Hand-over after the visit to the forest patrol

They look for smoke and storm damage over woodland, run their own fleet and mend it themselves. They want a small FPV flying wing, flown by the live picture from its nose. With similar operators behind them, we should plan for 3,000 a year.

What they need:
- A span of 1,000 mm. Taken apart, no piece may be longer than 750 mm, and the body no taller than 170 mm with everything on it, because their vans have fixed drawers.
- Three hours in the air on one charge, cruising at about 15 m/s and drawing 70 W from the battery. Their chargers and leads are for 21.6 V lithium packs with XT60 plugs.
- It carries a recording camera of 150 g on a 1/4-20 screw, looking out from the top. On many days it flies without the camera and must handle just as well.
- 1.6 kg ready to fly, without the recording camera. One person throws it from a forest track.
- There is no strip. It comes down on rough grass and stubble, many times a day in the season, sometimes nose first. They fly on dry days only.
- A broken wing or propeller blade has to be changed at the van in five minutes, with hand tools and no soldering.
- Electronics, servos and motor are changed at their own bench, without cutting the airframe open.

The pilot's picture must not have a propeller in it. They fly fast when they go home, so expect full throttle and hard turns.

On our side: we are foam moulders with an assembly bench. We run one grade of foam only, at 150 g/l, and we cannot mould a web thin enough to bend.

---

**What three hours and a hand throw ask for**

Three hours at 70 W is 210 Wh. Cells of 3.5 Ah, six in series for 21.6 V, give 151 Wh with two rows in parallel (2.2 h) and 227 Wh with three (3.2 h). So the pack has 18 cells and weighs 870 g. A lithium-polymer pack, at about 170 Wh/kg, would weigh 1.3 kg.

The wing has about 0.236 m², the strip through the body included. I expect 1.84 kg, or 19.5 N with the camera. With a lift coefficient of 0.9 it stalls at √(2 × 19.5 / (1.225 × 0.236 × 0.9)) = 12 m/s. That is faster than a throw, so the motor must finish the launch. Its propeller follows the throwing hand, so the flight board holds the motor still until 0.3 s after its accelerometer has felt the throw's push end. At about 8 m/s the wing has then gone 2.4 m. The hand swings on by 0.7 m at most, and the folded blades end 0.4 m behind the grip, which leaves 1.3 m between them. A throw broken off in the hand must not start it, so the accelerometer must also read under 0.8 g all through the 0.3 s: a hand that brakes or holds the wing gives 1 g or more, free flight at 8 m/s less than 0.5 g. The delay costs height: at 8 m/s the wing bears only (8 / 12)² = 0.44 of its weight, and in 0.3 s it sinks by 0.56 × 9.81 × 0.3² / 2 = 0.25 m. By then it sinks at 0.56 × 9.81 × 0.3 = 1.6 m/s, and this grows until the motor has brought it to 12 m/s. Even with all 15 N that takes 1.99 × 4 / 15 = 0.5 s and costs at least 1.6 × 0.5 = 0.8 m more, so the throw must point upward.

Flat out, the propeller's pitch allows about 25 m/s, where the wing can pull (25/12)² = 4.3 g. I size for 5 g. For a nose-first landing I take 15 g, which makes the pack push with 0.87 × 15 × 9.81 = 128 N.

**Sweep forward, so that a straight tube can carry the wing**

The leading edge runs 6° forward and the trailing edge 22°. A straight carbon tube, square across the body at 40 mm behind the root's leading edge, then lies at 14 % of the chord at the root and 29 % at its end, 310 mm out. If the wing swept back by 22°, its leading edge would be 95 mm further aft there, and the tube would have left the wing. Forward sweep also lets the root stall first, which keeps the elevons working after a slow throw. The price is a wing that tends to twist up under load, and a need for fin area.

The main spar is 7.8 mm outside and 6 mm inside. At 5 g one panel lifts 40 N, less 9 N for its own weight, about 196 mm out: 6.1 N m. Over a section modulus of 30 mm³ that is 203 MPa if this tube carries everything, a third of the 600 MPa or more that pultruded carbon tube bears. A second tube, 5.8 mm, stands 86 mm behind it against twist.

**A propeller that must not meet the ground**

In the nose it would spoil the picture, so it pushes from the tail. It is 230 mm across with its axis 45 mm above the belly, so an open blade reaches 70 mm below the belly. Lifting the axis to 115 mm would only bring a fixed propeller level with the belly, but with 15 N of thrust it would push the nose down with 15 × 0.07 = 1.05 N m more at full throttle. So the two blades fold aft when the motor brakes, and spin throws them open.

The motor is a 2216 outrunner of 550 rpm/V. Full throttle is estimated at 11,600 rpm, 14 A and 15 N of thrust. Its torque is 14 × 60 / (2π × 550) = 0.24 N m, which is the motor's peak; the steady rating is 0.15. At cruise, even all of the 70 W at 8,000 rpm would be only 0.08 N m. The speed controller is good for 40 A.

Each blade is of glass-filled nylon and pulls with an estimated 440 N. Its eye, 9 mm across and 6 wide with a 4.1 mm hole, sees 440 / (4.9 × 6) = 15 MPa on average, and two to three times that at the hole's edge. Moist, this nylon breaks at about 100 MPa; the eye's fatigue life is to be worked out, and proved by spinning blades in a guard. The yoke is milled aluminium. A folded aluminium bracket holds the motor between two plywood side plates.

**Making heavy foam light**

Expanded polypropylene takes landings that would crack a glass shell or balsa, and we mould it. A solid wing panel, however, would be about 3,900 mm² × 426 mm = 1.7 l, or 250 g. So body, hatches and wings are 5 mm shells with ribs. Each wing is an upper shell, closed from below by a 1.5 mm foam sheet glued into a rebate. Wing, elevon, servo and linkage then come to about 179 g. Fin, elevons and tip plates stay solid. Carbon strips and rods stiffen wings, elevons and body.

**Balance with and without the camera**

The balance point lies 15 mm behind the root's leading edge, and a hole under each wing marks it. The pack's centre is 77 mm ahead of it, against the motor in the tail. The camera sits 103 mm ahead and moves the balance forward by 0.15 × 103 / 1.99 = 7.8 mm. The plywood stop ahead of the pack therefore has three places, 9 mm apart. Two steps aft bring back 0.87 × 18 / 1.99 = 7.9 mm.

**Elevons without a rudder**

Two elevons, 280 × 48 mm, steer pitch and roll. Since we cannot mould a bending web, a bought film hinge is glued along each. A 13 g servo under the wing drives a 14 mm arm, and the horn's lever is 20.2 mm. That turns 0.08 N m rated and 0.25 peak into 0.115 and 0.36 at the hinge. At 25 m/s with a moment coefficient of 0.3, air asks for 383 × 0.28 × 0.048 × 0.048 × 0.3 = 0.07 N m, and the hinge for 0.03: together 0.10, within the rated 0.115. Throw is about 32° each way. Play in the linkage is (0.05 + 0.03) / 20.2, about a quarter of a degree.

**Wings that come off at the van**

Each panel slides on both spars. An M4 thumb screw from below locks it to a plywood tongue, through a nylon bush that keeps the clamping off the foam. Plywood ribs, 2 mm, face each other in the joint, and a three-pole connector in them joins the servo lead as the wing slides home. A blade comes off with one shoulder screw and its locknut.

**What 3,000 a year pays for**

That volume carries steam moulds for the foam, with 1° of draft on the battery bay and 0.5° on ribs. Small fins, horns, bushes and blades are injection moulded. Servo covers, leading-edge guards and inlet are thermoformed sheet, thin where weight counts. Plywood is laser cut, which needs no tool, and windows take out weight. The wings' 1.5 mm skins must be split from blocks of our own foam, which is to be tried. Spars, hinge, motor, servos, camera, radio and battery are bought; the flight board is ours.

**Wires and air**

The battery's XT60 plug is the only isolator. Heavy leads pass round the pack's left rear corner to the flight board and on to the speed controller. Video sockets at 9 V have five poles and the 5 V ones four, so no lead fits the wrong supply. Air enters on the front hatch, passes the pack and leaves below the motor.

**Order of building**

Motor, bracket, floor and side plates are joined on the bench, laid into one body half with the tray, and the halves are glued. Most of the electronics go in through the hatches. The body's root ribs are glued while they ride on the spars, which lines them up. Then come wings, battery and stop, and last the propeller.

**Check against the brief**

- Span 1,000 mm: met.
- Pieces under 750 mm: met; the body with folded blades is about 679 mm, the main spar 620.
- Height under 170 mm: met, 153 at the fin; a recording camera may stand 78 mm above its seat.
- Three hours at 70 W on 21.6 V: met only with the pack run nearly flat. It holds 3.2 h, and a reserve of 10 % leaves 2.9 h. Keeping it takes 210 / 0.9 = 233 Wh, so cells of at least 3.6 Ah must replace these. The 70 W itself is to be tested.
- 150 g camera on 1/4-20: met, with the stop moved. At 15 g it pulls on the hatch with 0.15 × 15 × 9.81 = 22 N; the magnets' hold is to be tested. The stability margin, about 5 % of the chord, is calculated and to be flown.
- 1.6 kg: missed, at about 1.84 kg. The foam grade causes it, and it raises the stall from 11 to nearly 12 m/s without the camera. I ask the patrol: may it stay so, plus what a stronger motor and its ballast add, or is a bought-in lighter foam worth its price?
- Throw by one person: to be tested, with the delayed motor.
- Full throttle on the way home: missed by the sum, and to be tested in flight. Its 0.24 N m is above the motor's steady 0.15, so it cannot be held for long unless the airspeed unloads the propeller. A motor rated for a steady 0.24 N m must replace it; the pack and its stop have only 4 mm left behind the video transmitter, so ballast in the nose must balance what it adds in the tail.
- Hard turns: the spar bears 5 g; the foam round it is to be tested. The wing's twist at 25 m/s has yet to be calculated; if it is too great, the rear spar, which reaches only 126 mm into each panel, must be longer.
- Rough grass and nose landings: to be tested. The shells' stiffness is unproven, and the thin lower skin dents more easily than solid foam. From 12 m/s, 15 g means sliding 12² / (2 × 15 × 9.81) = 0.49 m; a nose that digs in stops shorter, so the battery stop must be sized for more.
- Wing or blade in five minutes: no soldering, met; the time is to be tested.
- Bench repairs without cutting: met for the electronics. A servo needs its lead resoldered. The motor's screws face forward inside the tail. The lowest lies 23 mm below the rear hatch's seat and 61 mm behind the front of the opening there, so a key comes in at atan(23 / 61) = 21°; a ball-ended one turns at up to 25°, and the motor then comes off aft. That reach is to be tried.
- Clear picture: met; the propeller turns behind the camera.
- 3,000 a year: the tools suit it; the hours on presses and bench are not yet added up, and must be.

The board has bare pin rows and no fuse, and relies on the pack's protection. Servos and motor are unsealed, which dry days allow.

**Still to do**

The model that follows has neither another motor, larger cells nor another foam yet, nor an accelerometer on its flight board. All five steps hold up its release, since another foam would also shift the balance.

1. Add the accelerometer and try the late start without blades, also with a throw broken off in the hand.
2. Choose the motor and cells of at least 3.6 Ah, and redo the balance.
3. Fit bracket and tail to the motor, and try the key on its screws.
4. Get the patrol's answer on weight.
5. Size the battery stop for a nose that digs in, and calculate the wing's twist.

design.py (build123d, millimetres) builds the pieces and their assembly, and ends with product, the parts list, where each made piece names the folder of its shop programs. Its other words: bodies: what moves as one, the first standing still; joins: how the copies of a body hold; joints: a tree, each at 0 in the pose drawn; loose: taken away before the rest moves; stops: copies that meet at the end of a range; loops: pins that close a linkage; cables: drawn only; order: each copy with the way it comes from, and how far; show: about six seconds of the product at work; yearly: how many are made in a year; spec: the ratings, loads, sizes and flows of such a product; drives: what moves each axis; tools: tool points with their payload; balances: it walks, flies, swims or balances. Part 1 of 3:

FILE: design.py
"""Forward-swept FPV flying wing of moulded EPP, 1000 mm span, with a folding pusher propeller.

The datum is the belly under the wing root's leading edge. The nose points to -y, and the left wing to +x.
"""

import math
from functools import cache
from itertools import accumulate

from build123d import *


DRAFT = 1  # of the bays in the foam, degrees
PLY = 2  # birch plywood
PLAY = 0.2  # of tubes, tabs and lips in their seats
SQUEEZE = 0.3  # of the foam, on each side of what is pushed into it
GRIP_FIT = 0.1  # likewise, of what a hand pulls out again
DIE_CORNER = 1  # of pieces cut from foam sheet
WALL, RIB_DRAFT = 5, 0.5
GATE_RELIEF = (4, 0.7)  # width and depth of the room that a seat leaves for a gate's vestige

# Wing
SPAN = 1000
ROOT_X, TIP_X = 74, 489  # wing joint, inner face of the tip plate
KINK_X, KINK_Y = 108, 279  # the trailing edge runs square inboard of this corner
LEAD_SWEEP, TRAIL_SWEEP = 6, 22  # forward
ROOT_Z, DIHEDRAL, INCIDENCE = 48, 1.2, 0.9  # of the chord plane
TRAIL_T = 3
# Reflexed section, 11 % thick: station, upper side, lower side, in per cent of the chord
FOIL = [(1, 1.55, -0.95), (4, 3.4, -1.8), (10, 5.4, -2.6), (20, 7, -3.1), (30, 7.5, -3.3), (45, 6.7, -3.2),
        (60, 4.9, -2.75), (75, 2.65, -2), (88, 0.95, -1.1), (100, 0, 0)]
TIP_RIM, TIP_TAIL, TIP_EDGE = 6.5, 2, 3  # the tip plate stands round the section
RIB_END, ROOT_BLEND = 135, 7
RIB_WINDOWS, WINDOW_CORNER = [(21, 51, 20, 11), (91, 52, 12, 20)], 5  # y, z, length, height
ROOT_COVER = [(ROOT_X + PLY, 16), (87, 16), (96, 40), (96, 107), (ROOT_X + PLY, 107)]  # its outline from above
ROOT_COVER_T, ROOT_COVER_SUNK = 1.2, 0.8
GUARD_X, GUARD_DEPTH, GUARD_T, GUARD_GLUE = (152, 452), 30, 0.35, 0.15
FENCES = [(101, 60), (151, 101)]  # x, front end
FENCE_L, FENCE_H, FENCE_T, FENCE_FOOT = 47, 13, 2, 5
# Telescopic carbon tubes: y, z, sleeve's bore, spar's length, spar's play in the fuselage's foam
SPARS = [(40, 55.5, 8, 620, PLAY), (126, 53, 6, 400, 1)]
(MAIN_Y, MAIN_Z, MAIN_BORE, MAIN_L, _), (REAR_Y, REAR_Z, _, REAR_L, _) = SPARS
SPAR_WALL, SLEEVE_WALL = 1, 0.5  # the spars are ground PLAY under the sleeves' bore
STRIP_W, STRIP_T, STRIP_L = 4, 1, 230  # carbon strips in wings and elevons
STRIP_X, STRIP_STATION, SUNK = 254, 45, 0.4  # the wing's strip lies on its lower skin, the elevon's in its underside
WING_RIBS, SADDLE, FENCE_PAD = (151, 305, 395), 3, 3  # the foam stands so far round the sleeves and the fences' feet
SKIN_T, SKIN_GLUE, SKIN_LEDGE = 1.5, 0.1, 4  # a sheet of foam, glued flush on ledge and ribs, shuts each wing from below
SKIN_X, SKIN_CHORD = (ROOT_X + PLY, TIP_X - 1), (3, 86)  # its ends, and its edges in per cent of the chord
SKIN_MARGIN, SKIN_NOTCH = 8, 9  # it keeps so far from the elevon and from the lock's screw
CREASES = (2.5, 8, 16, 30, 50, 70, 88)  # along which that sheet follows the section, in per cent of the chord
BALANCE_MARK, BALANCE_MARK_D = (100, 15), 3  # a hole under each wing marks 13 % of the mean chord, and vents it
LOCK_X, LOCK_Y, LOCK_Z = 81, 70, 50  # a thumb screw from below holds each wing to a tongue of the fuselage
TONGUE_W, TONGUE_NOSE, TONGUE_SHOULDER = 14, 8, (6, 30)
LOCK_D, LOCK_L, LOCK_HEAD, LOCK_HEAD_H, LOCK_KEY = 4, 20, 16, 3.5, 3
BUSH_D, BUSH_L, BUSH_FLANGE, BUSH_FLANGE_T = 10, 11.5, 14, 2
NUT_FLANGE, NUT_BARREL, NUT_L = 12, 5.5, 5
LEAD_Y, LEAD_Z, LEAD_SLIT, LEAD_HOLE = 104, 47, 2, (7, 13)  # way of the servo lead: slits in the wing's ribs, a hole in the fuselage's side
MR30 = (12, 12, 5.2, 1.5)  # connector in the wing joint: length, width, height, keying bevel

# Elevon and linkage, in the hinge's frame: along the hinge, aft, up
HINGE_X, HINGE_Y, ELEVON_L = 181, 197, 280
HINGE_DEPTH = 5  # under the upper skin
HINGE_L, HINGE_LEAF, HINGE_T, HINGE_FILM = 270, 7, 0.8, 0.5  # full throw takes 0.03 N m
HINGE_GAP, END_GAP = 1.5, 1.2
BEVEL_UP, BEVEL_DOWN = 20, 27
ELEVON_STRIP_X, ELEVON_STRIP_Y = 25, 29
LINK_AT = 84  # plane of the horn
HORN_HOLE = (3, -20)
HORN_FOOT_W, HORN_FOOT, HORN_FOOT_Z, HORN_FOOT_T = 28, (7, 23), -6.6, 1.6
HORN_T, HORN_EYE, HORN_WEB_Y, HORN_TONGUE = 2, 3, 9, 3.5
SERVO_Y, SERVO_Z, SERVO_DIVE, SERVO_CLIMB = -94, -1.5, -50, 46  # the trailing edge moves 25 each way
ARM_R, ARM_T, ARM_ROOM = 14, 1.5, 13
ROD_D, ROD_BEND, ROD_OFFSET, ROD_TAIL, ROD_OVER = 1.5, 2.3, 3.2, 3, 7
BARREL_D, BARREL_L, BARREL_HOLE, BARREL_CHAMFER, STUD_L = 5.5, 7.5, 1.6, 0.3, 3.8  # rod connector
HORN_BORE, STUD_D, ARM_BORE = 2, 1.95, 1.53  # the linkage's play lets the elevon rock a quarter of a degree
ROD_CHAMFER, BARREL_MOUTH = 0.3, 2.4
BARREL_ROD, BARREL_TAP, BARREL_DRILL = 4, 5.2, 6  # from the barrel's free end
CLIP_GROOVE, GROOVE_W, CLIP_T = 1.5, 0.45, 0.4  # DIN 6799 1.5
COVER_X, COVER_Y, COVER_Z, COVER_T = (-33, 10), (-28, 18), -9.2, 1  # from the servo's arm
BLISTER_W, BLISTER_H, BLISTER_FULLNESS = 16.5, 11, 2.5  # to clear the Z-bend
BLISTER_NOSE, BLISTER_SKEW = 25, 9
SERVO_FRAME_W, SERVO_FRAME_H = 39, 17
SERVO_BOX, SERVO_WALL = 3, 9  # half the wall under the cover's rim; the wall that holds the servo's frame

# Micro servo, 13 g
SERVO_L, SERVO_W, SERVO_EARS, SERVO_EAR_T, SERVO_HOLES = 22.8, 12.2, 32.3, 2.5, 27.8
SERVO_UP, SERVO_DOWN, SERVO_AXIS, SERVO_BOSS, SERVO_BOSS_H = 6.8, 15.9, 6.1, 11.6, 4
SPLINE_D, SPLINE_H, SPLINE_TEETH = 4.8, 3, 21
SERVO_MID = SERVO_AXIS - SERVO_L / 2
ARM_TOP = SERVO_UP + SERVO_BOSS_H + SPLINE_H + 1.2

# Fuselage: y, half width, belly, back, height of the widest line, fullness of the back
HULL = [(-268, 29, 34, 62, 48, 3), (-265, 38, 30, 65, 48, 2.9), (-259, 48, 26, 68, 48, 2.8), (-248, 58, 20, 72, 47, 2.7),
        (-229, 67, 13, 77, 46, 2.6), (-205, 71, 6, 82, 43, 2.5), (-165, 73, 1, 88, 38, 2.4), (-120, 73, 1, 93, 38, 2.3),
        (-60, 71, 1, 97, 38, 2.3), (0, 68, 1, 96, 38, 2.3), (69, 61, 1, 91, 39, 2.4), (134, 56, 4, 83, 41, 2.6),
        (207, 53, 12, 74, 43, 2.9), (280, 49, 21, 65, 45, 3)]
NOSE_Y, TAIL_Y = HULL[0][0], HULL[-1][0]
BELLY_FLAT, BELLY_FULLNESS = 0.42, 2.3
KEEL_W, KEEL = 57, [(-205, 11), (-165, 0), (250, 0), (TAIL_Y, 19), (TAIL_Y, 30), (-205, 30)]
CHEEK = {-171: [(42, 5), (66, 9), (75, 26), (69, 35), (42, 35)], -95: [(42, 5), (65, 9), (73, 25), (68, 35), (42, 35)],
         -20: [(42, 5), (62, 9), (69, 24), (65, 35), (42, 35)]}
SIDE_VENTS, VENT_CORNER = [(-177, 21, 8, 12), (-11, 23, 14, 14)], 3  # y, z, length, height
SILL_Z, SILL_X, SILL_Y, SILL_T = 60, 57, (-218, 8), 7  # both hatches lie at this height, the front one on a sill
FRAMES, FRAME_T = (-165, -121, -56, 40, 72, 135, 232), 6  # ribs round the inside; tray, side plates and hatches lie on them
BOSS = 4  # of foam round magnets, keys and slots
STUB_ROOM = (45, 85, 120, 165, 225)  # corners of the hollow in the wing stub, along y
BAY_W, BAY_Y, BAY_TOP, BAY_RAMP, TRAY_Z = 96, (-205, 62), 66, (12, 8), 10  # battery bay
PASS_X, PASS_Y, PASS_Z = 44, 77, (36, 50)  # the leads' way round the pack's rear corners and through the side plates
REAR_W, FLOOR_Z, FLOOR_END, REAR_TOP = 60, 22, 218, 56  # equipment bay between its side plates
DUCT_W, OUTLET_Z = 42, 5
MOTOR_Z = 45
MOTOR_WINDOW = [(DUCT_W / 2, 15), (DUCT_W / 2, 28), (16, 30), (18.5, MOTOR_Z), (15, SILL_Z + 1)]  # half width, z
KEYS, KEY_H = [(-129, 5, 12, 4), (0, 5, 12, 4)], 5  # y, z, length, height
STIFFENER_D, STIFFENER_X, STIFFENER_Y, STIFFENER_Z = 2, 59, (-195, 5), 52.5  # carbon rods under the sills of the battery bay
TAIL_ROD_D, TAIL_ROD_X, TAIL_ROD_Y, TAIL_ROD_Z = 4, 53.5, (90, 170), 33  # carbon rods in grooves under the wing roots
TAIL_OPENING = [(26, 210), (11, 266), (11, 272)]  # under the rear hatch, over the phase plugs
CAMERA_Z, BEZEL_W, BEZEL_H, BEZEL_T = 48, 48, 21, 1.5
CAMERA_W, CAMERA_L, LENS_D, LENS_L = 19, 14, 14, 7  # the standard 19 mm camera, M2 in both sides
CAMERA_EAR, EAR_T, EAR_HOLE, CAMERA_SCREW, CAMERA_BAY = 16, 1.7, 2.2, 12, (28, 26, 20)

# Hatches, lid and fin
HATCH_FRONT, HATCH_ARC, HATCH_REAR, HATCH_LEAN = -230, 100, -12, 25  # the front edge wedges under the nose
HATCH_LUG, HATCH_GAP = (6, 12, 4), 0.4
INLET_W, INLET_Y, INLET_LIP, INLET_DEPTH, INLET_T, INLET_DRAFT = 49, (-163, -121), 7, 19, 0.8, 3
RAMP_Y = -191
PANEL_Y, PANEL_W, PANEL_L, PANEL_Z, PANEL_INNER = -88, 50, 45, 91.5, 28
PANEL_STEP, BLANK_W, SEAT_PLATE = 1, PANEL_INNER + 2 * GRIP_FIT, 48  # a foam blank shuts the well over the payload's nut
TRIPOD_D, TRIPOD_PITCH, TRIPOD_FLANGE, TRIPOD_BARREL = 6.35, 1.27, 18, 8  # 1/4-20 UNC, the camera thread of ISO 1222
GRIP_Y, GRIP_L, GRIP_H, GRIP_T = -46, 35, 14, 3
LID_Y, LID_W, LID_L, LID_Z, LID_T, LID_CROWN, LID_NOTCH = 38, 38, 46, 97, 8, 100, 6
LID_RIB_W, LID_RIB_PITCH, LID_UNDERCUT = 4, 24, (12, 7, 4)  # four ribs hold the lid; a nail hooks under it
GPS_W, GPS_H = 25, 9
REAR_HATCH = [(44, 65), (44, 190), (15, 268), (15, TAIL_Y + 5)]  # half width, y
FRONT_MAGNET, REAR_MAGNET, MAGNET_H = 8, 6, 3
FRONT_MAGNETS, REAR_MAGNETS = [(58.5, -165), (57, -27)], [(37, 72), (37, 178)]
MAGNET_SEATS = [*[(x, y, FRONT_MAGNET) for x, y in FRONT_MAGNETS], *[(x, y, REAR_MAGNET) for x, y in REAR_MAGNETS]]
# Fin: y, top, half width at the foot, at the neck, at the top
FIN = [(69, 93, 2.5, 2, 1.5), (100, 103, 7, 4, 2), (140, 118, 11, 5.5, 2.5), (195, 140, 12.5, 6.5, 2.7), (235, 150, 12.5, 5.5, 2.7),
       (265, 153, 11.5, 4, 2.5), (TAIL_Y, 153, 11, 3.2, 2.3)]
FIN_FOOT_Z, FIN_SLOPE, FIN_CORNER = 87.5, 6.5, (6, 11)
FIN_LAND = 2.4  # the foot's edge, sunk in the hatch
FIN_TONGUE_Y, FIN_TONGUE_T = (150, 235), 8
CROSS_Z, CROSS_T, CROSS_SPAN, CROSS_Y, CROSS_TIP_Y = 129, 1.5, 39, (202, 250), 228

# Frame and equipment
TRAY_W, TRAY_Y, TRAY_CORNER = 84, (-192, 60), 4
TRAY_WINDOWS = [(0, -80, 42, 40), (0, -28, 42, 48), (0, 28, 42, 48), (-16, -171, 22, 22), (14, -170, 16, 30),
                *[(s * x, y, width, length) for x, y, width, length in ((26, -124, 18, 28), (TRAY_W / 2, -56, 12, 28), (TRAY_W / 2, 18, 12, 58)) for s in (-1, 1)]]  # x, y, width, length
PACK_W, CELL_PITCH, PACK_ROWS, PACK_Y = 70, 18.6, 9, -62  # 18 cells of 18 x 65, lying across in two layers
PACK_VOLTS, PAD, PAD_X, PAD_Y = 21.6, (12, 140, 1), 28, -35
PACK_Z = TRAY_Z + PLY + PAD[2]
PACK_L, PACK_H = PACK_ROWS * CELL_PITCH, 2 * CELL_PITCH
PACK_FRONT, PACK_LEAD_Z = PACK_Y - PACK_L / 2, PACK_Z + 1.5 * CELL_PITCH
STRAP_Y, STRAP_W, STRAP_T = (-85, -27), 20, 1.2
STOP_T, STOP_STEP, STOP_EAR, STOP_TENON, STOP_TOP = 3, 9, 6, 20, 56  # the stop ahead of the pack has three places; a payload takes it aft, to keep the balance
STOP_Y = [PACK_FRONT - STOP_T / 2 + k * STOP_STEP for k in range(3)]
STOP_PASS, STOP_NOTCH = (34, 43), (9, 37)  # x and z of its corners: over the leads along the walls, under the pack's leads
STOP_WINDOW = (20, 26, 14, 14)  # x, z, width, height
FRAME_Y, FRAME_TABS, TAB_L, PLATE_FOOT, FOOT_END = (63, 270), (85, 140, 195), 20, 18, 209
PLATE_WINDOWS = [(121, 37, 20, 16), (156, 41.5, 34, 23), (205, 40, 42, 20)]  # y, z, length, height
BRACKET_T, BRACKET_R, BRACKET_Y, BRACKET_LEG, BRACKET_ARM = 2, 2, 276, 31, 22
BRACKET_W, BRACKET_Z, BRACKET_CORNER, BRACKET_SCREWS, BRACKET_HOLE = 46, (20, 59.5), 3, (251, 262), 3.4
VENT_D, VENT_AT, GRILLE_D, GRILLE_Z, GRILLE_X = 6, 7.5, 5, 25.5, (10, 17.5)
LEAD_NOTCH_W, LEAD_NOTCH_Z = 10, 29.5  # open to the bracket's lower edge, so that no plug is threaded
BOARD_Y, BOARD_W, BOARD_L, BOARD_T, BOARD_CORNER, BOARD_HOLES = 106, 52, 78, 1.6, 3, 30.5
NUT_H, SPACER_H, STUD_HEAD, STUD_HEAD_H = 2.4, 2.6, 5.7, 1.65
BOARD_Z = FLOOR_Z + PLY + NUT_H + SPACER_H
BOARD_TOP = BOARD_Z + BOARD_T
WIRE_HOLE = 2.4
POWER_PADS = {"B-": (22, -24), "B+": (22, -7.5), "M+": (22, 7.5), "M-": (22, 24)}
HEADERS = {"Right servo": (-16, -4), "Left servo": (-16, 0), "Throttle": (-16, 4)}
VIDEO_SOCKETS = {"Camera": (-19, -34.5), "Video": (-19, -26.5)}  # 9 V, with a pole more than those of 5 V, so that no lead fits the wrong supply
SIGNAL_SOCKETS = {"Satellite": (-19, 25), "Radio": (-19, 33)}
SOCKETS = {**VIDEO_SOCKETS, **SIGNAL_SOCKETS}
SPARE_SOCKET = (-22.2, 16.5)  # lies along the edge
HEADER_H, SERVO_PLUG_H, SIGNAL_PLUG_H = 2.5, 14, 5.5
SIGNAL_SOCKET, VIDEO_SOCKET = (8.25, 4.25, 4), (9.5, 4.25, 4)  # JST GH, four and five poles
PIN_PITCH, PLUG_GRIP, SOCKET_WALL = 2.54, 0.04, 0.8
ESC_Y, ESC = 196, (26, 44, 10)
PHASES, BULLET_D, BULLET_L, BULLET_SLEEVE = {-7: "red rubber", 0: "yellow rubber", 7: "black rubber"}, 3.5, 7, (4.4, 10)
RADIO_Y, RADIO_Z, RADIO, WHIP_Y, WHIP_L = 87.5, 38.5, (3.5, 19, 13), 84, 31  # its quarter-wave whip stands upright, above the pack
VIDEO_X, VIDEO_Y, VIDEO_W, SINK_W, SINK_H = -16, -171, 36, 22, 7.4  # on the standard 30.5 mm pattern, between the side vents
VIDEO_Z = TRAY_Z + PLY + NUT_H + SPACER_H
AERIAL_D, AERIAL_L, AERIAL_TOP = 9, 16, 72  # it stands upright, with its head above the pack
XT60_X, XT60_Y, XT60, XT60_PITCH, ESC_INLET_X = 35, -175, (16, 15.6, 8.2, 2.5), 7.2, 4

# Motor 2216 and folding propeller
MOTOR_D, MOTOR_H, MOTOR_BASE, MOTOR_BASE_T = 28, 33, 26, 3.5
STATOR_D, STATOR_H, MOTOR_SHAFT = 22, 16, 4
MOTOR_HOLES = [(9.5, 0), (-9.5, 0), (0, 8), (0, -8)]  # M3 on the standard 16 x 19 cross
OUTLET_W, OUTLET_R, OUTLET_H, PHASE_D, PHASE_PITCH = 8.5, (10.5, 14.5), 3.2, 2, 2.6  # the leads leave the base downward, clear of the bell
SEAT_D, SEAT_H, SHAFT_D, SHAFT_PITCH, SHAFT_L, SHAFT_FLAT = 12, 2, 6, 1, 17, 2.5
YOKE_L, YOKE_W, YOKE_T, PIVOT_R = 50, 13, 10, 20
YOKE_BORE, YOKE_CHAMFER, PIVOT_HOLE = 6.1, 0.3, 4.1
PIVOT_D, PIVOT_L, PIVOT_THREAD = 4, 12, 7  # the blades swing on the plain shank of a shoulder screw
BLADE_ROOT_W, BLADE_EYE, BLADE_HOLE, BLADE_PLAY = 6, 4.5, 4.1, 0.2
PROP_PITCH, BLADE_EDGE = 127, 0.8  # 9 x 5 inches
# Blade: distance from the pivot, width, thickness, share of the full pitch angle
BLADE = [(7, 5.4, 6, 0), (12, 7, 4.8, 0.5), (18, 12.5, 3.6, 0.95), (27, 19, 3.1, 1), (38, 21.5, 2.7, 1), (52, 21, 2.3, 1), (66, 19.5, 1.9, 1),
         (80, 17, 1.6, 1), (90, 13.5, 1.3, 1), (95, 9, 1.2, 1)]
BLADE_NECK, BLADE_CAMBER, BLADE_SECTIONS = 8.5, 0.03, 22
SPINNER_D, SPINNER_L, SPINNER_SKIRT, SPINNER_TIP, SPINNER_FLATS = 16, 13, 4, 3, 14
SPINNER_TAP, SPINNER_DRILL = 8.6, 10.2
YOKE_TURN, BLADE_SPLAY = 15, (9, 2)

ON_TOP = (Align.CENTER, Align.CENTER, Align.MIN)
BELOW = (Align.CENTER, Align.CENTER, Align.MAX)


def sin(angle):
    return math.sin(math.radians(angle))


def cos(angle):
    return math.cos(math.radians(angle))


def tan(angle):
    return math.tan(math.radians(angle))


def outline(points, radius=0):
    """A polygon with rounded corners."""
    with BuildSketch() as sketch:
        Polygon(*points, align=None)
        if radius:
            fillet(sketch.vertices(), radius)
    return sketch.sketch


def squarish(angle, fullness):
    """A point of a unit circle that swells toward a square."""
    r = (abs(cos(angle)) ** fullness + abs(sin(angle)) ** fullness) ** (-1 / fullness)
    return r * cos(angle), r * sin(angle)


def both_sides(half):
    """The corners of a shape that is symmetric about x = 0."""
    return [*half, *[(-x, y) for x, y in reversed(half)]]


def faired(rows, count):
    """Rows at even steps, on curves that pass through the given rows without overshoot."""
    steps = [math.dist(a[:3], b[:3]) for a, b in zip(rows, rows[1:])]
    rates = [[(v - u) / h for u, v in zip(a, b)] for a, b, h in zip(rows, rows[1:], steps)]
    slopes = [rates[0], *([2 * p * q / (p + q) if p * q > 0 else 0 for p, q in zip(a, b)] for a, b in zip(rates, rates[1:])), rates[-1]]
    out = []
    for i in range(count):
        run, k = i * sum(steps) / (count - 1), 0
        while k < len(steps) - 1 and run > steps[k]:
            run, k = run - steps[k], k + 1
        t, h = run / steps[k], steps[k]
        out.append([(1 + 2 * t) * (1 - t) ** 2 * a + t * (1 - t) ** 2 * h * p + t * t * (3 - 2 * t) * b + t * t * (t - 1) * h * q
                    for a, b, p, q in zip(rows[k], rows[k + 1], slopes[k], slopes[k + 1])])
    return out


def spacing(points):
    return [0, *accumulate(math.dist(a, b) for a, b in zip(points, points[1:]))]


def closed(points, parameters, tangents=None):
    """A spline through the points, shut by a straight line."""
    return Wire([Edge.make_spline(points, tangents, parameters=parameters), Edge.make_line(points[-1], points[0])])


def flipped(vector):
    return Vector(-vector.X, vector.Y, vector.Z)


def other_side(place, even="y"):
    """The same place on the right side, for a piece that is symmetric along its axis "even"."""
    plane = Plane(place)
    return Plane(flipped(plane.origin), flipped(plane.x_dir) * (-1 if even == "x" else 1), flipped(plane.z_dir) * (-1 if even == "z" else 1)).location


def pair(*places, even="y"):
    return [*places, *[other_side(place, even) for place in places]]


def back_z(y):
    """Height of the fuselage's back."""
    a, b = next((a, b) for a, b in zip(HULL, HULL[1:]) if b[0] >= y)
    return a[3] + (b[3] - a[3]) * (y - a[0]) / (b[0] - a[0])


# ---------------------------------------------------------------- the wing's surface

def lead_y(x):
    return -(x - ROOT_X) * tan(LEAD_SWEEP)


def trail_y(x):
    return KINK_Y - (x - KINK_X) * tan(TRAIL_SWEEP)


def chord(x):
    return trail_y(x) - lead_y(x)


def station_y(x, station):
    return lead_y(x) + chord(x) * station / 100


def chord_z(x, y):
    return ROOT_Z + (x - ROOT_X) * tan(DIHEDRAL) - y * tan(INCIDENCE)


@cache
def section(x):
    """The wing's section at x: from the trailing edge over the top, round the nose and back."""
    stations = [*[(s, up, 1) for s, up, _ in reversed(FOIL)], (0, 0, 0), *[(s, low, -1) for s, _, low in FOIL]]
    points = [(x, y := station_y(x, s), chord_z(x, y) + (chord(x) * h + side * s * TRAIL_T / 2) / 100) for s, h, side in stations]
    return closed(points, [10 - side * math.sqrt(s) for s, _, side in stations])


def skin_z(x, y, side):
    """Height of the upper (1) or lower (-1) skin."""
    curve, low, high = section(x).edges().sort_by(SortBy.LENGTH)[-1].geom_adaptor(), 0, 10
    for _ in range(30):
        middle = (low + high) / 2
        point = curve.Value(10 - side * middle)
        low, high = (middle, high) if point.Y() < y else (low, middle)
    return point.Z()


def on_skin(x, y, side, depth=0):
    return Vector(x, y, skin_z(x, y, side) - side * depth)


def on_crease(x, station, lift=0):
    """A point of the lower skin, which lies flat between its creases."""
    before, after = next((a, b) for a, b in zip(CREASES, CREASES[1:]) if b >= station)
    middle = (ROOT_X + TIP_X) / 2
    a, b = [skin_z(middle, y := station_y(middle, s), -1) - chord_z(middle, y) for s in (before, after)]
    depth = (a + (b - a) * (station - before) / (after - before)) * chord(x) / chord(middle)
    return Vector(x, y := station_y(x, station), chord_z(x, y) + depth + lift)


def frame_along(start, end):
    """x from start to end, y level, z upward."""
    along = (end - start).normalized()
    return Plane(start, along, along.cross(Vector(0, 0, 1).cross(along)))


@cache
def panel(inner, outer):
    with BuildPart() as part:
        loft([Face(section(inner)), Face(section(outer))], ruled=True)
        split(bisect_by=Plane.XZ.offset(-KINK_Y), keep=Keep.TOP)
    return part.part


CHORD_PLANE = Plane((ROOT_X, 0, ROOT_Z), z_dir=(-tan(DIHEDRAL), tan(INCIDENCE), 1))
HINGE = frame_along(on_skin(HINGE_X, HINGE_Y, 1, HINGE_DEPTH),
                    on_skin(HINGE_X + ELEVON_L * cos(TRAIL_SWEEP), HINGE_Y - ELEVON_L * sin(TRAIL_SWEEP), 1, HINGE_DEPTH))
ON_HINGE = HINGE.location
ROD_X = LINK_AT - HORN_T / 2 - (BARREL_L - BARREL_ROD)
ARM_X = ROD_X + ROD_OFFSET
ROD_START, ROD_END = Vector(ARM_X, SERVO_Y, SERVO_Z - ARM_R), Vector(ARM_X, *HORN_HOLE)
ROD_L = (ROD_END - ROD_START).length
ROD_WAY = (ROD_END - ROD_START).normalized()
SERVO_AT = ON_HINGE * Plane((ARM_X + ARM_T / 2 - ARM_TOP, SERVO_Y, SERVO_Z), (0, 1, 0), (1, 0, 0)).location
ARM_AT = SERVO_AT * Rot(0, 0, -90)
SERVO_FRAME_AT = SERVO_AT * Pos(SERVO_MID, 0, -PLY)
COVER_AT = ON_HINGE * Pos(ARM_X, SERVO_Y, COVER_Z)
ROD_AT = ON_HINGE * Plane(ROD_START, ROD_WAY, (1, 0, 0)).location
BARREL_AT = ON_HINGE * Plane((LINK_AT - HORN_T / 2, *HORN_HOLE), ROD_WAY, (1, 0, 0)).location
HORN_AT = ON_HINGE * Plane((LINK_AT, 0, 0), (0, 1, 0), (1, 0, 0)).location
FILM_AT = ON_HINGE * Pos(ELEVON_L / 2, 0, 0)
FENCES_AT = [frame_along(on_skin(x, y, 1), on_skin(x, y + FENCE_L, 1)).location for x, y in FENCES]
GUARD = Plane((GUARD_X[0], lead_y(GUARD_X[0]), chord_z(GUARD_X[0], lead_y(GUARD_X[0]))),
              (1, -tan(LEAD_SWEEP), tan(DIHEDRAL) + tan(LEAD_SWEEP) * tan(INCIDENCE)), CHORD_PLANE.z_dir)
GUARD_L = (GUARD_X[1] - GUARD_X[0]) / cos(LEAD_SWEEP)
STRIP_AT = frame_along(*[on_crease(x, STRIP_STATION, SKIN_T + SKIN_GLUE + STRIP_T / 2) for x in (STRIP_X, TIP_X)]).location
ELEVON_STRIP_ENDS = [HINGE.from_local_coords((u, ELEVON_STRIP_Y, 0)) for u in (ELEVON_STRIP_X, ELEVON_STRIP_X + STRIP_L)]
ELEVON_STRIP_AT = frame_along(*[on_skin(p.X, p.Y, -1, STRIP_T / 2 + SUNK) for p in ELEVON_STRIP_ENDS]).location
ROOT_COVER_GATE = on_skin((ROOT_COVER[-2][0] + ROOT_COVER[-1][0]) / 2, ROOT_COVER[-1][1] - PLAY / 2, 1, ROOT_COVER_SUNK - ROOT_COVER_T / 2)
RIB_X = ROOT_X + PLY  # where the wing's foam begins behind its rib
SERVO_LEAD = (SERVO_AT * Pos(SERVO_AXIS, 0, 4 - SERVO_DOWN)).position


def sleeve_d(bore):
    return bore + 2 * SLEEVE_WALL


def block(place, xs, ys, zs):
    """A box between limits, in the frame of place."""
    return Solid.make_box(xs[1] - xs[0], ys[1] - ys[0], zs[1] - zs[0], Plane((xs[0], ys[0], zs[0]))).moved(place)


def tip_plate():
    curve = section(TIP_X).edges().sort_by(SortBy.LENGTH)[-1]
    spots = [0, 0.1, 0.2, 0.3, 0.38, 0.44, 0.475, 0.494, 0.504, 0.514, 0.535, 0.57, 0.63, 0.7, 0.8, 0.9, 1]
    points = [curve @ u + (curve % u).cross(Vector(1, 0, 0)) * TIP_RIM for u in spots]
    rim = [(p.Y, p.Z) for p in points[1:-1]]
    tail = trail_y(TIP_X) + TIP_TAIL
    with BuildPart() as plate:
        with BuildSketch(Plane.YZ.offset(TIP_X)) as sketch:
            with BuildLine():
                edge = Spline((tail, points[0].Z - 1), *rim, (tail, points[-1].Z + 1))
                Line(edge @ 1, edge @ 0)
            make_face()
            fillet(sketch.vertices(), TIP_EDGE + 2)
        extrude(amount=SPAN / 2 - TIP_X)
        fillet(plate.faces().sort_by(Axis.X)[-1].edges() + plate.faces().sort_by(Axis.X)[0].edges(), TIP_EDGE)
    return plate.part


def wing_skin(lift):
    return panel(ROOT_X - 30, TIP_X + 30).moved(Pos(0, 0, lift))


def hinge_slot():
    """Takes one leaf of the film hinge in the wing and the other in the elevon"""
    along, deep, half = HINGE_L / 2 + 0.5, HINGE_GAP / 2 + HINGE_LEAF + PLAY, (HINGE_T + PLAY / 2) / 2
    return block(FILM_AT, (-along, along), (-deep, deep), (-half, half))


def over_creases(low, high):
    """The layer between two heights over the lower skin's outside."""
    ends = [[*[on_crease(x, s, low) for s in CREASES], *[on_crease(x, s, high) for s in reversed(CREASES)]] for x in (ROOT_X, TIP_X)]
    return Solid.make_loft([Wire.make_polygon(end) for end in ends], ruled=True)


def skin_corners():
    """The lower skin from above; its rear edge keeps clear of the elevon."""
    (root, tip), (front, rear) = SKIN_X, SKIN_CHORD
    corner, along = HINGE.from_local_coords((-SKIN_MARGIN, -SKIN_MARGIN, 0)), HINGE.x_dir
    aft = (station_y(corner.X, rear) - corner.Y) * cos(TRAIL_SWEEP)
    return [(root, station_y(root, front)), (tip, station_y(tip, front)), (tip, corner.Y + (tip - corner.X) * along.Y / along.X), (corner.X, corner.Y),
            (corner.X + aft * sin(TRAIL_SWEEP), corner.Y + aft * cos(TRAIL_SWEEP)), (root, station_y(root, rear))]


LOCK_NOTCH = [(RIB_X, LOCK_Y + SKIN_NOTCH), (LOCK_X + SKIN_NOTCH, LOCK_Y + SKIN_NOTCH), (LOCK_X + SKIN_NOTCH, LOCK_Y - SKIN_NOTCH), (RIB_X, LOCK_Y - SKIN_NOTCH)]
COVER_SEAT = (COVER_X[0] - 1, COVER_X[1] + 1), (COVER_Y[0] - 1, COVER_Y[1] + 1)
SERVO_WINDOW = [tuple((COVER_AT * Pos(COVER_SEAT[0][i], COVER_SEAT[1][k])).position)[:2] for i, k in ((0, 0), (1, 0), (1, 1), (0, 1))]


def skin_plan():
    with BuildSketch() as plan:
        add(outline([*skin_corners(), *LOCK_NOTCH], DIE_CORNER))
        add(outline(SERVO_WINDOW, DIE_CORNER), mode=Mode.SUBTRACT)
    return plan.sketch


@cache
def make_left_lower_skin():
    with BuildPart() as skin:
        with BuildSketch():
            add(skin_plan())
            with Locations(BALANCE_MARK):
                Circle(BALANCE_MARK_D / 2, mode=Mode.SUBTRACT)
        extrude(amount=2 * ROOT_Z)
        add(over_creases(0, SKIN_T), mode=Mode.INTERSECT)
    return skin.part


def make_right_lower_skin():
    return mirrored(make_left_lower_skin())


def skin_seat():
    """The rebate that takes the lower skin"""
    with BuildPart() as seat:
        with BuildSketch():
            add(skin_plan())
            offset(amount=PLAY)
        extrude(amount=2 * ROOT_Z)
        add(over_creases(-WALL, SKIN_T + SKIN_GLUE), mode=Mode.INTERSECT)
    return seat.part


def hanging(place, xs, ys, low, high):
    """A rib or boss with draft that hangs from a ceiling; xs and ys are its limits at its lower end."""
    grow = 2 * (high - low) * tan(RIB_DRAFT)
    with BuildPart() as rib:
        with BuildSketch(Plane(place * Pos(sum(xs) / 2, sum(ys) / 2, high) * Rot(180, 0, 0))):
            Rectangle(xs[1] - xs[0] + grow, ys[1] - ys[0] + grow)
        extrude(amount=high - low, taper=RIB_DRAFT)
    return rib.part


def wing_hollow():
    """The room under the upper skin, less the ribs, saddles and bosses that hang from it"""
    here, low, high, lock = Pos(), ROOT_Z - 13, ROOT_Z + 22, TONGUE_W / 2 + WALL
    (inner, outer), (front, rear) = COVER_SEAT
    frame_x = Plane(COVER_AT).to_local_coords(SERVO_FRAME_AT.position).X + PLY / 2
    with BuildPart() as hollow:
        with BuildSketch(Plane.XY.offset(low)):
            add(outline(skin_corners()))
            offset(amount=-SKIN_LEDGE, kind=Kind.INTERSECTION)
            fillet(vertices(), 3)
        extrude(amount=high - low, taper=DRAFT)
        add(wing_skin(-WALL), mode=Mode.INTERSECT)
        ribs = [*[hanging(Pos(x, 0), (-WALL / 2, WALL / 2), (-KINK_Y, KINK_Y), low, high) for x in WING_RIBS],
                *[hanging(Pos(0, y), (ROOT_X, length / 2 + SADDLE), (-bore / 2 - SADDLE, bore / 2 + SADDLE), z + 1, high) for y, z, bore, length, _ in SPARS],
                *[hanging(place, (-FENCE_PAD, FENCE_L + FENCE_PAD), (-FENCE_T / 2 - FENCE_PAD, FENCE_T / 2 + FENCE_PAD), -FENCE_FOOT - FENCE_PAD, 0) for place in FENCES_AT],
                hanging(Pos(LOCK_X, LOCK_Y), (-BUSH_D, TONGUE_NOSE + WALL), (-lock, lock), low, high),
                # the servo's box: four walls under the cover's rim, and one across
                *[hanging(COVER_AT, (x - half, x + half), (front - SERVO_BOX, rear + SERVO_BOX), -WALL, high - low)
                  for x, half in ((inner, SERVO_BOX), (frame_x, SERVO_WALL / 2), (outer, SERVO_BOX))],
                *[hanging(COVER_AT, (inner, outer), (y - SERVO_BOX, y + SERVO_BOX), -WALL, high - low) for y in (front, rear)]]
        for rib in ribs:
            add(rib, mode=Mode.SUBTRACT)
    return hollow.part


@cache
def wing_pockets():
    """Grooves and pockets that open to the wing's underside"""
    pockets = []
    for y, z, bore, length, _ in SPARS:
        with BuildPart() as groove:
            with BuildSketch(Plane.YZ.offset(ROOT_X - 1)):
                with Locations((y, z - 15)):
                    SlotCenterToCenter(30, sleeve_d(bore) + PLAY / 2, rotation=90)
            extrude(amount=length / 2 - ROOT_X + 1 + PLAY / 2)
        pockets.append(groove.part)
    with BuildPart() as bush_seat:  # open toward the rib
        for d, top in ((BUSH_D, LOCK_Z), (BUSH_FLANGE, LOCK_Z - BUSH_L)):
            with BuildSketch(Plane.XY.offset(top)):
                with Locations((LOCK_X - BUSH_D / 2, LOCK_Y)):
                    SlotCenterToCenter(BUSH_D, d + PLAY / 2)
            extrude(amount=-20)
    down, top, lead = -20, SERVO_W / 2 + 0.1, Pos(0, LEAD_Y, LEAD_Z)
    ears = (SERVO_MID - SERVO_EARS / 2 - 1, SERVO_MID + SERVO_EARS / 2 + 1)
    return [*pockets, bush_seat.part,
            block(lead, (ROOT_X - 1, SERVO_LEAD.X + 5), (-LEAD_SLIT / 2, LEAD_SLIT / 2), (down, 3.5)),
            block(lead, (ROOT_X - 1, RIB_X + MR30[0] + 1), (-(MR30[2] + PLAY) / 2, (MR30[2] + PLAY) / 2), (down, (MR30[1] + PLAY) / 2)),
            block(SERVO_AT, (0, COVER_Y[1] - 3), (down, 3), (-SERVO_DOWN - 0.1, -PLY - 4)),
            block(SERVO_AT, (SERVO_AXIS - SERVO_L - 0.1, SERVO_AXIS + 0.1), (down, top), (-SERVO_DOWN - 0.1, ARM_TOP + 5)),
            block(SERVO_AT, ears, (down, top), (-PLY - 4.5, SERVO_EAR_T + 2.5)),
            block(SERVO_AT, (-ARM_ROOM, ARM_ROOM), (down, top), (SERVO_UP + 2, ARM_TOP + 5)),
            block(SERVO_FRAME_AT, (SQUEEZE - SERVO_FRAME_W / 2, SERVO_FRAME_W / 2 - SQUEEZE), (down, SERVO_FRAME_H - SERVO_W / 2), (SQUEEZE, PLY - SQUEEZE)),
            block(COVER_AT, *COVER_SEAT, (down, 0)),
            block(STRIP_AT, (0, STRIP_L), (-STRIP_W / 2 - 0.05, STRIP_W / 2 + 0.05), (-10, STRIP_T / 2))]


def root_cover_seat(grow):
    """All that lies over the root cover's underside."""
    with BuildPart() as seat:
        with BuildSketch(Plane.XY.offset(ROOT_Z)):
            add(outline(ROOT_COVER, 1))
            offset(amount=grow)
        extrude(amount=30)
        add(wing_skin(-ROOT_COVER_SUNK), mode=Mode.SUBTRACT)
    return seat.part


@cache
def make_left_root_cover():
    with BuildPart() as cover:
        add(root_cover_seat(-PLAY / 2))
        add(wing_skin(ROOT_COVER_T - ROOT_COVER_SUNK), mode=Mode.INTERSECT)
    return cover.part


def make_right_root_cover():
    return mirrored(make_left_root_cover())


@cache
def make_left_wing():
    tongue = TONGUE_W / 2 + SQUEEZE
    with BuildPart() as wing:
        add(panel(ROOT_X, TIP_X + TIP_EDGE + 1))
        add(tip_plate())
        add(block(ON_HINGE, (-END_GAP / 2, ELEVON_L + END_GAP / 2), (-HINGE_GAP / 2, 80), (-30, 30)), mode=Mode.SUBTRACT)
        # room for the lock's tongue and nut, under the root cover
        add(block(Pos(LOCK_X, LOCK_Y, LOCK_Z), (-BUSH_D, TONGUE_NOSE + 1), (-tongue, tongue), (-0.5, 30)), mode=Mode.SUBTRACT)
        for place in FENCES_AT:
            add(block(place, (0, FENCE_L), (-FENCE_T / 2, FENCE_T / 2), (-FENCE_FOOT, 10)), mode=Mode.SUBTRACT)
        add(block(Pos(), (ROOT_X - 9, RIB_X), (-5, RIB_END), (0, 100)), mode=Mode.SUBTRACT)  # seat of the wing rib
        width, depth = GATE_RELIEF
        relief = block(Pos(ROOT_COVER_GATE), (-width / 2, width / 2), (-1, depth + PLAY), (-ROOT_COVER_T, WALL))
        for pocket in (root_cover_seat(PLAY / 2), relief, hinge_slot(), skin_seat(), wing_hollow(), *wing_pockets()):
            add(pocket, mode=Mode.SUBTRACT)
    return wing.part


def mirrored(left):
    with BuildPart() as right:
        mirror(left, about=Plane.YZ)
    return right.part


@cache
def make_right_wing():
    return mirrored(make_left_wing())


@cache
def elevon_pockets():
    """Seats of the horn and the strip"""
    link, (front, rear), top = ON_HINGE * Pos(LINK_AT, 0, 0), HORN_FOOT, HORN_FOOT_Z + HORN_FOOT_T
    return [block(link, (-HORN_FOOT_W / 2 - 0.1, HORN_FOOT_W / 2 + 0.1), (front - 0.1, rear + 0.1), (-20, top)),
            block(link, (-HORN_T / 2, HORN_T / 2), (front + 4, rear - 1), (-20, top + HORN_TONGUE)),
            block(ELEVON_STRIP_AT, (0, STRIP_L), (-STRIP_W / 2 - 0.05, STRIP_W / 2 + 0.05), (-10, STRIP_T / 2))]


@cache
def make_left_elevon():
    front = HINGE_GAP / 2
    nose = [(front, 0.5), (front + 10 * tan(BEVEL_UP), 10.5), (70, 10.5), (70, -15.5), (front + 15 * tan(BEVEL_DOWN), -15.5), (front, -0.5)]
    with BuildPart() as elevon:
        extrude(Plane(ON_HINGE * Plane.YZ.offset(END_GAP / 2).location) * outline(nose), ELEVON_L - END_GAP)
        add(panel(ROOT_X, TIP_X), mode=Mode.INTERSECT)
        for pocket in (hinge_slot(), *elevon_pockets()):
            add(pocket, mode=Mode.SUBTRACT)
    return elevon.part


@cache
def make_right_elevon():
    return mirrored(make_left_elevon())


def wing_nose(grow, depth, past=10):
    """The wing's leading edge, grown and cut off behind, in the guard's frame."""
    wires = []
    for x in (GUARD_X[0] - past, sum(GUARD_X) / 2, GUARD_X[1] + past):
        curve = section(x).edges().sort_by(SortBy.LENGTH)[-1].geom_adaptor()
        reach, points = 10 * math.sqrt(depth / chord(x)), []
        for k in range(-8, 9):
            point, slope = Vector(curve.Value(10 + reach * k / 8)), Vector(curve.DN(10 + reach * k / 8, 1)).normalized()
            points.append(GUARD.to_local_coords(point + slope.cross(Vector(1, 0, 0)) * grow))
        wires.append(closed(points, list(range(17))))
    return Solid.make_loft(wires)


@cache
def make_left_guard():
    with BuildPart() as guard:
        add(wing_nose(GUARD_T + GUARD_GLUE, GUARD_DEPTH + 5))
        add(block(Pos(), (0, GUARD_L), (-5, GUARD_DEPTH), (-30, 30)), mode=Mode.INTERSECT)
        add(wing_nose(GUARD_GLUE, GUARD_DEPTH + 5), mode=Mode.SUBTRACT)
    return guard.part


def make_right_guard():
    return mirrored(make_left_guard())


def blade_fin(length, height, thickness):
    """A small upright fin that rises to the rear, on a foot."""
    with BuildPart() as part:
        with BuildSketch(Plane.XZ) as sketch:
            with BuildLine():
                Polyline((0, 1), (0, -FENCE_FOOT), (length, -FENCE_FOOT), (length, height), (0.8 * length, height))
                TangentArc((0.8 * length, height), (0, 1), tangent=(-1, 0))
            make_face()
            fillet(sketch.vertices().group_by(Axis.X)[-1].sort_by(Axis.Y)[-1], 2)
            chamfer(sketch.vertices().group_by(Axis.Y)[0], 0.8)
        extrude(amount=thickness / 2, both=True)
    return part.part


def make_fence():
    return blade_fin(FENCE_L, FENCE_H, FENCE_T)


def keyed(size, shrink):
    """A connector's section: two bevelled corners key the plug."""
    w, h, bevel = size[1] / 2 - shrink, size[2] / 2 - shrink, size[3]
    return outline([(-w, -h), (w - bevel, -h), (w, bevel - h), (w, h - bevel), (w - bevel, h), (-w, h)])


def rib_sketch():
    """What both ribs of a wing joint share: the outline, two windows and the seat of the MR30 connector. It lies flat: x aft, y up."""
    curve = section(ROOT_X).edges().sort_by(SortBy.LENGTH)[-1]
    with BuildSketch() as rib:
        with BuildLine():
            edge = Spline([((p := curve @ (k / 120)).Y, p.Z) for k in range(20, 101)])
            Line(edge @ 1, edge @ 0)
        make_face()
        split(bisect_by=Plane.YZ.offset(RIB_END), keep=Keep.BOTTOM)
        with Locations((LEAD_Y, LEAD_Z)):
            add(keyed(MR30, -PLAY / 4), rotation=90, mode=Mode.SUBTRACT)
        for *centre, length, height in RIB_WINDOWS:
            with Locations(tuple(centre)):
                RectangleRounded(length, height, WINDOW_CORNER, mode=Mode.SUBTRACT)
    return rib.sketch


def make_root_rib():
    """The fuselage's rib. It rides on the spars while its glue sets, so they pass."""
    with BuildPart() as rib:
        with BuildSketch():
            add(rib_sketch())
            for y, z, bore, *_ in SPARS:
                with Locations((y, z)):
                    Circle(bore / 2, mode=Mode.SUBTRACT)
            with Locations((LOCK_Y, LOCK_Z + PLY / 2)):
                Rectangle(TONGUE_W + PLAY, PLY + PLAY, mode=Mode.SUBTRACT)
        extrude(amount=PLY)
    return rib.part


def make_wing_rib():
    """The sleeves are glued into its holes on two pins of a jig, before the set goes into the foam."""
    with BuildPart() as rib:
        with BuildSketch():
            add(rib_sketch())
            for y, z, bore, *_ in SPARS:
                with Locations((y, z)):
                    Circle((sleeve_d(bore) + PLAY / 2) / 2, mode=Mode.SUBTRACT)
            with Locations((LOCK_Y, LOCK_Z + (PLY + NUT_L) / 2)):  # passes the tongue with its nut
                Rectangle(TONGUE_W + 2 * SQUEEZE, PLY + NUT_L + 2 * SQUEEZE, mode=Mode.SUBTRACT)
        extrude(amount=PLY)
    return rib.part


def make_lock_tongue():
    """Its shoulders lie behind the fuselage's rib. The screw is at the origin, x outward"""
    root = ROOT_X - PLY - LOCK_X
    with BuildPart() as tongue:
        with BuildSketch() as sketch:
            with Locations(((root + TONGUE_NOSE) / 2, 0)):
                Rectangle(TONGUE_NOSE - root, TONGUE_W)
            fillet(sketch.vertices().group_by(Axis.X)[-1], TONGUE_W / 2 - 1)
            with Locations((root - TONGUE_SHOULDER[0] / 2, 0)):
                RectangleRounded(*TONGUE_SHOULDER, 1)
            Circle((NUT_BARREL + PLAY / 2) / 2, mode=Mode.SUBTRACT)
        extrude(amount=PLY)
    return tongue.part

# ---------------------------------------------------------------- linkage

def horn_blank():
    """As moulded: x aft and y up from the hinge line, z along it."""
    front, rear = HORN_FOOT
    top = HORN_FOOT_Z + HORN_FOOT_T
    with BuildPart() as horn:
        with BuildSketch():
            with Locations(HORN_HOLE):
                Circle(HORN_EYE)
            Polygon((front, top), (HORN_HOLE[0] - HORN_EYE * cos(25), HORN_HOLE[1] + HORN_EYE * sin(25)), HORN_HOLE,
                    (HORN_HOLE[0] + HORN_EYE * cos(50), HORN_HOLE[1] - HORN_EYE * sin(50)), (rear, HORN_FOOT_Z), (rear, top), align=None)
            Polygon((front + 4, top), (rear - 1, top), (rear - 2, top + HORN_TONGUE), (front + 5, top + HORN_TONGUE), align=None)
        extrude(amount=HORN_T / 2, both=True)
        with BuildSketch():
            with Locations(((front + rear) / 2, HORN_FOOT_Z + HORN_FOOT_T / 2)):
                Rectangle(rear - front, HORN_FOOT_T)
        extrude(amount=HORN_FOOT_W / 2, both=True, taper=0.6)
        with BuildPart():  # web against side loads
            with BuildSketch():
                with Locations((HORN_WEB_Y, HORN_FOOT_Z)):
                    Rectangle(HORN_FOOT_T, 30)
            extrude(amount=HORN_FOOT_W / 2, both=True, taper=0.6)
            web = [(HORN_FOOT_W / 2 - 1, HORN_FOOT_Z + 0.6), (HORN_T / 4, HORN_HOLE[1] + 1.5)]
            extrude(Plane.YZ * outline([(y, z) for z, y in both_sides(web)]), 2 * HORN_WEB_Y, mode=Mode.INTERSECT)
    return horn.part


def make_horn():
    with BuildPart() as horn:
        add(horn_blank())
        with Locations(HORN_HOLE):
            Hole(HORN_BORE / 2)
    return horn.part


def make_pushrod():
    """The Z-bend crosses the servo's arm at the origin."""
    with BuildPart() as rod:
        with BuildLine() as path:
            FilletPolyline((-ROD_BEND - ROD_TAIL, 0, ROD_OFFSET), (0, 0, ROD_OFFSET), (0, 0, -ROD_OFFSET), (ROD_L + ROD_OVER, 0, -ROD_OFFSET), radius=ROD_BEND)
        with BuildSketch(Plane((-ROD_BEND - ROD_TAIL, 0, ROD_OFFSET), z_dir=(1, 0, 0))):
            Circle(ROD_D / 2)
        sweep(path=path.line)
        chamfer([end.edge() for end in rod.faces().filter_by(GeomType.PLANE)], ROD_CHAMFER)
    return rod.part


GROOVE_Z = HORN_T + 0.2
BARREL_HOLE_Z = BARREL_ROD - BARREL_L - 0.05


def make_rod_connector():
    """Turns in the horn on its stud; a set screw clamps the rod in its cross hole."""
    r, stud, groove, c = BARREL_D / 2, STUD_D / 2, CLIP_GROOVE / 2, BARREL_CHAMFER
    profile = [(0, -BARREL_L), (r - c, -BARREL_L), (r, c - BARREL_L), (r, 0), (stud, 0), (stud, GROOVE_Z), (groove, GROOVE_Z),
               (groove, GROOVE_Z + GROOVE_W), (stud, GROOVE_Z + GROOVE_W), (stud, STUD_L - c), (stud - c, STUD_L), (0, STUD_L)]
    bore = [(0, 0), (1.5, 0), (1.5, BARREL_TAP), (1.25, BARREL_TAP), (1.25, BARREL_DRILL), (0, BARREL_DRILL + 1.25 / tan(70))]
    with BuildPart() as connector:
        revolve(Plane.XZ * outline(profile), Axis.Z)
        revolve(Plane.XZ * outline([(x, z - BARREL_L) for x, z in bore]), Axis.Z, mode=Mode.SUBTRACT)
        with Locations(Location((-r, 0, BARREL_HOLE_Z), (0, -90, 0))):
            CounterSinkHole(BARREL_HOLE / 2, BARREL_MOUTH / 2, counter_sink_angle=90)
    return connector.part


def make_servo_frame():
    with BuildPart() as frame:
        with BuildSketch():
            with Locations((0, (SERVO_FRAME_H - SERVO_W) / 2)):
                RectangleRounded(SERVO_FRAME_W, SERVO_FRAME_H, 1.5)
            with Locations((0, -1)):
                Rectangle(SERVO_L + 0.4, SERVO_W + 2.4, mode=Mode.SUBTRACT)
            with GridLocations(SERVO_HOLES, 0, 2, 1):
                Circle(1.05, mode=Mode.SUBTRACT)
        extrude(amount=PLY)
    return frame.part


def blister(grow, rear):
    """The bulge over the servo's arm, down from z = 0 and turned toward the airflow."""
    wires = []
    for k in range(9):
        full = sin(12 + 78 * k / 8)
        wires.append((-BLISTER_NOSE * cos(12 + 78 * k / 8) - 0.85 * grow * (1 - full), full))
    wires += [(rear * k / 4, 1) for k in range(1, 5)]
    shape = [squarish(angle, BLISTER_FULLNESS) for angle in range(-20, 201, 20)]
    return Solid.make_loft([closed([((BLISTER_W / 2 * f + grow) * u - y * tan(BLISTER_SKEW), y, -(BLISTER_H * f + grow) * v) for u, v in shape],
                                   list(range(len(shape)))) for y, f in wires])


@cache
def make_left_servo_cover():
    with BuildPart() as cover:
        add(block(Pos(), COVER_X, (COVER_Y[0], COVER_Y[1] + 2), (-COVER_T, 0)))
        add(blister(0, COVER_Y[1] + 5))
        add(blister(-COVER_T, COVER_Y[1] + 5), mode=Mode.SUBTRACT)
        add(block(Pos(), COVER_X, COVER_Y, (-2 * BLISTER_H, 0)), mode=Mode.INTERSECT)
    return cover.part


def make_right_servo_cover():
    return mirrored(make_left_servo_cover())


# ---------------------------------------------------------------- fuselage

def hull_points(y, half, belly, back, widest, fullness):
    flat, side = BELLY_FLAT * half, []
    for angle in (-90, -70, -50, -30, -12, 5, 22, 40, 57, 74):
        u, v = squarish(angle, fullness if angle > 0 else BELLY_FULLNESS)
        side.append((half * u, y, widest + (back - widest) * v) if angle > 0 else (flat + (half - flat) * u, y, widest + (widest - belly) * v))
    return [*side, (0, y, back), *[(-x, y, z) for x, y, z in reversed(side)]]


@cache
def hull(wall=0):
    """The outside, or with a wall the inside."""
    steps = spacing(hull_points(*HULL[6]))
    rows = faired(HULL, 44)
    if wall:  # square to the skin, also where the nose draws in
        rows = [(row[0], *[row[k] + way * wall * math.hypot(1, (b[k] - a[k]) / (b[0] - a[0])) for k, way in ((1, -1), (2, 1), (3, -1))], *row[4:])
                for a, row, b in zip(rows, rows[1:], [*rows[2:], rows[-1]])]
    return Solid.make_loft([closed(hull_points(*row), steps, [(1, 0, 0), (1, 0, 0)]) for row in rows])


def from_centre(points, half_width, radius, draft=DRAFT, edge=0):
    """A pocket with a side view of points, from the centre plane outward."""
    with BuildPart() as pocket:
        extrude(Plane.YZ * outline(points, radius), half_width, taper=draft)
        if edge:
            fillet(pocket.faces().sort_by(Axis.X)[-1].edges(), edge)
    return pocket.part


def window(y, z, length, height, radius):
    """An opening through the fuselage's side."""
    corners = [(y + s * length / 2, z + t * height / 2) for s, t in ((-1, -1), (1, -1), (1, 1), (-1, 1))]
    return from_centre(corners, ROOT_X + 5, radius, draft=0)


def prism(plane, points, radius, height):
    with BuildPart() as part:
        extrude(plane * outline(points, radius), height)
    return part.part


def across(y, z, d, inner, outer):
    return Solid.make_cylinder(d / 2, outer - inner, Plane((inner, y, z), z_dir=(1, 0, 0)))


LEAN = Vector(0, sin(HATCH_LEAN), cos(HATCH_LEAN))


def front_hatch_room(gap):
    with BuildPart() as room:
        with BuildSketch(Plane.XY.offset(SILL_Z)):
            with BuildLine():
                half = 0.8 * HATCH_ARC
                front = RadiusArc((-half, HATCH_FRONT + gap + 0.4 * HATCH_ARC), (half, HATCH_FRONT + gap + 0.4 * HATCH_ARC), -HATCH_ARC)
                Polyline(front @ 1, (half, HATCH_REAR - gap), (-half, HATCH_REAR - gap), front @ 0)
            make_face()
        extrude(amount=50, dir=LEAN)
    return room.part


def rear_hatch_room(gap):
    with BuildPart() as room:
        extrude(Plane.XY.offset(SILL_Z) * outline(both_sides([(x - gap, y + gap) for x, y in REAR_HATCH]), 4), 50)
    return room.part


LID_SEAT = LID_Z - LID_T
GPS_Z, GPS_LEAD_Y = LID_SEAT - GPS_H, LID_Y + 6
CAMERA_Y = NOSE_Y + BEZEL_T


def cheek():
    """The bulge low on the nose's side."""
    with BuildPart() as part:
        loft([Plane.XZ.offset(-y) * outline(points, 3) for y, points in CHEEK.items()])
    return part.part


def magnet_seat(x, y, d):
    """Open toward the bay, so that the core draws out of it"""
    with BuildPart() as seat:
        with BuildSketch(Plane.XY.offset(SILL_Z - MAGNET_H)):
            with Locations((x / 2, y)):
                SlotCenterToCenter(x, d)
        extrude(amount=MAGNET_H + 1)
    return seat.part


def from_side(points, inner=-1):
    """A rib or boss with a side view of points, that stands on the left half's skin and reaches in to x = inner."""
    with BuildPart() as rib:
        extrude(Plane.ZY.offset(-ROOT_X) * outline([(z, y) for y, z in points]), ROOT_X - inner, dir=(-1, 0, 0), taper=RIB_DRAFT)
    return rib.part


def rectangle(ys, zs):
    return [(ys[0], zs[0]), (ys[1], zs[0]), (ys[1], zs[1]), (ys[0], zs[1])]


def fuselage_hollow():
    """The room inside the left half's skin, less the frames, sill and bosses that stand on it"""
    top, sill, (shoulder, tongue), hump_end = LID_Z + WALL, SILL_Z - SILL_T, TONGUE_SHOULDER, REAR_HATCH[0][1]
    stub = [(y, skin_z(ROOT_X, y, side) - side * WALL) for side in (-1, 1) for y in STUB_ROOM[::-side]]
    hump_front = [(y + (z - SILL_Z) * tan(HATCH_LEAN), z) for y, z in rectangle((HATCH_REAR - 1, HATCH_REAR + FRAME_T), (SILL_Z - 1, top))]
    ribs = [*[from_side(rectangle((y - FRAME_T / 2, y + FRAME_T / 2), (-1, top))) for y in FRAMES],
            from_side(rectangle(SILL_Y, (sill, SILL_Z + 1)), SILL_X), from_side(rectangle((TAIL_Y - WALL, TAIL_Y + 1), (-1, top))),
            # the hump's front wall, the lid's seat and the hump's rear wall
            from_side(hump_front), from_side(rectangle((0, hump_end), (LID_SEAT - WALL, top))), from_side(rectangle((hump_end - WALL, hump_end + 1), (BAY_TOP + WALL, top))),
            # bosses of magnets, battery stop, keys, main spar with lock tongue, and tail stiffener
            *[from_side(rectangle((y - d / 2 - BOSS, y + d / 2 + BOSS), (sill, top)), x - d - WALL) for x, y, d in MAGNET_SEATS],
            from_side(rectangle(FRAMES[:2], (STOP_PASS[1] - WALL, top)), BAY_W / 2 - 1),
            *[from_side(rectangle((y - length / 2 - BOSS, y + length / 2 + BOSS), (-1, z + height / 2 + BOSS))) for y, z, length, height in KEYS],
            from_side(rectangle((MAIN_Y - MAIN_BORE, LOCK_Y + tongue / 2 + BOSS), (-1, top)), ROOT_X - PLY - shoulder - WALL),
            from_side(rectangle((TAIL_ROD_Y[0] - WALL, FLOOR_END), (TAIL_ROD_Z - WALL - 1, TAIL_ROD_Z + WALL + 1)), TAIL_ROD_X - WALL - 1)]
    with BuildPart() as hollow:
        add(hull(WALL))
        split(bisect_by=Plane.YZ)
        extrude(Plane.YZ * outline(stub, 2), ROOT_X - PLY - WALL)
        add(from_centre(rectangle((FRAMES[0], FRAMES[-1]), (WALL, FLOOR_Z + WALL)), KEEL_W / 2 - WALL, 2, draft=0))
        for rib in ribs:
            add(rib, mode=Mode.SUBTRACT)
    return hollow.part


def side_holes():
    """Through the wing joint's face: for the spars and the servo's plug"""
    return [*[across(y, z, bore - PLAY + play, 0, ROOT_X + 5) for y, z, bore, _, play in SPARS], window(LEAD_Y, LEAD_Z, *LEAD_HOLE, 1)]
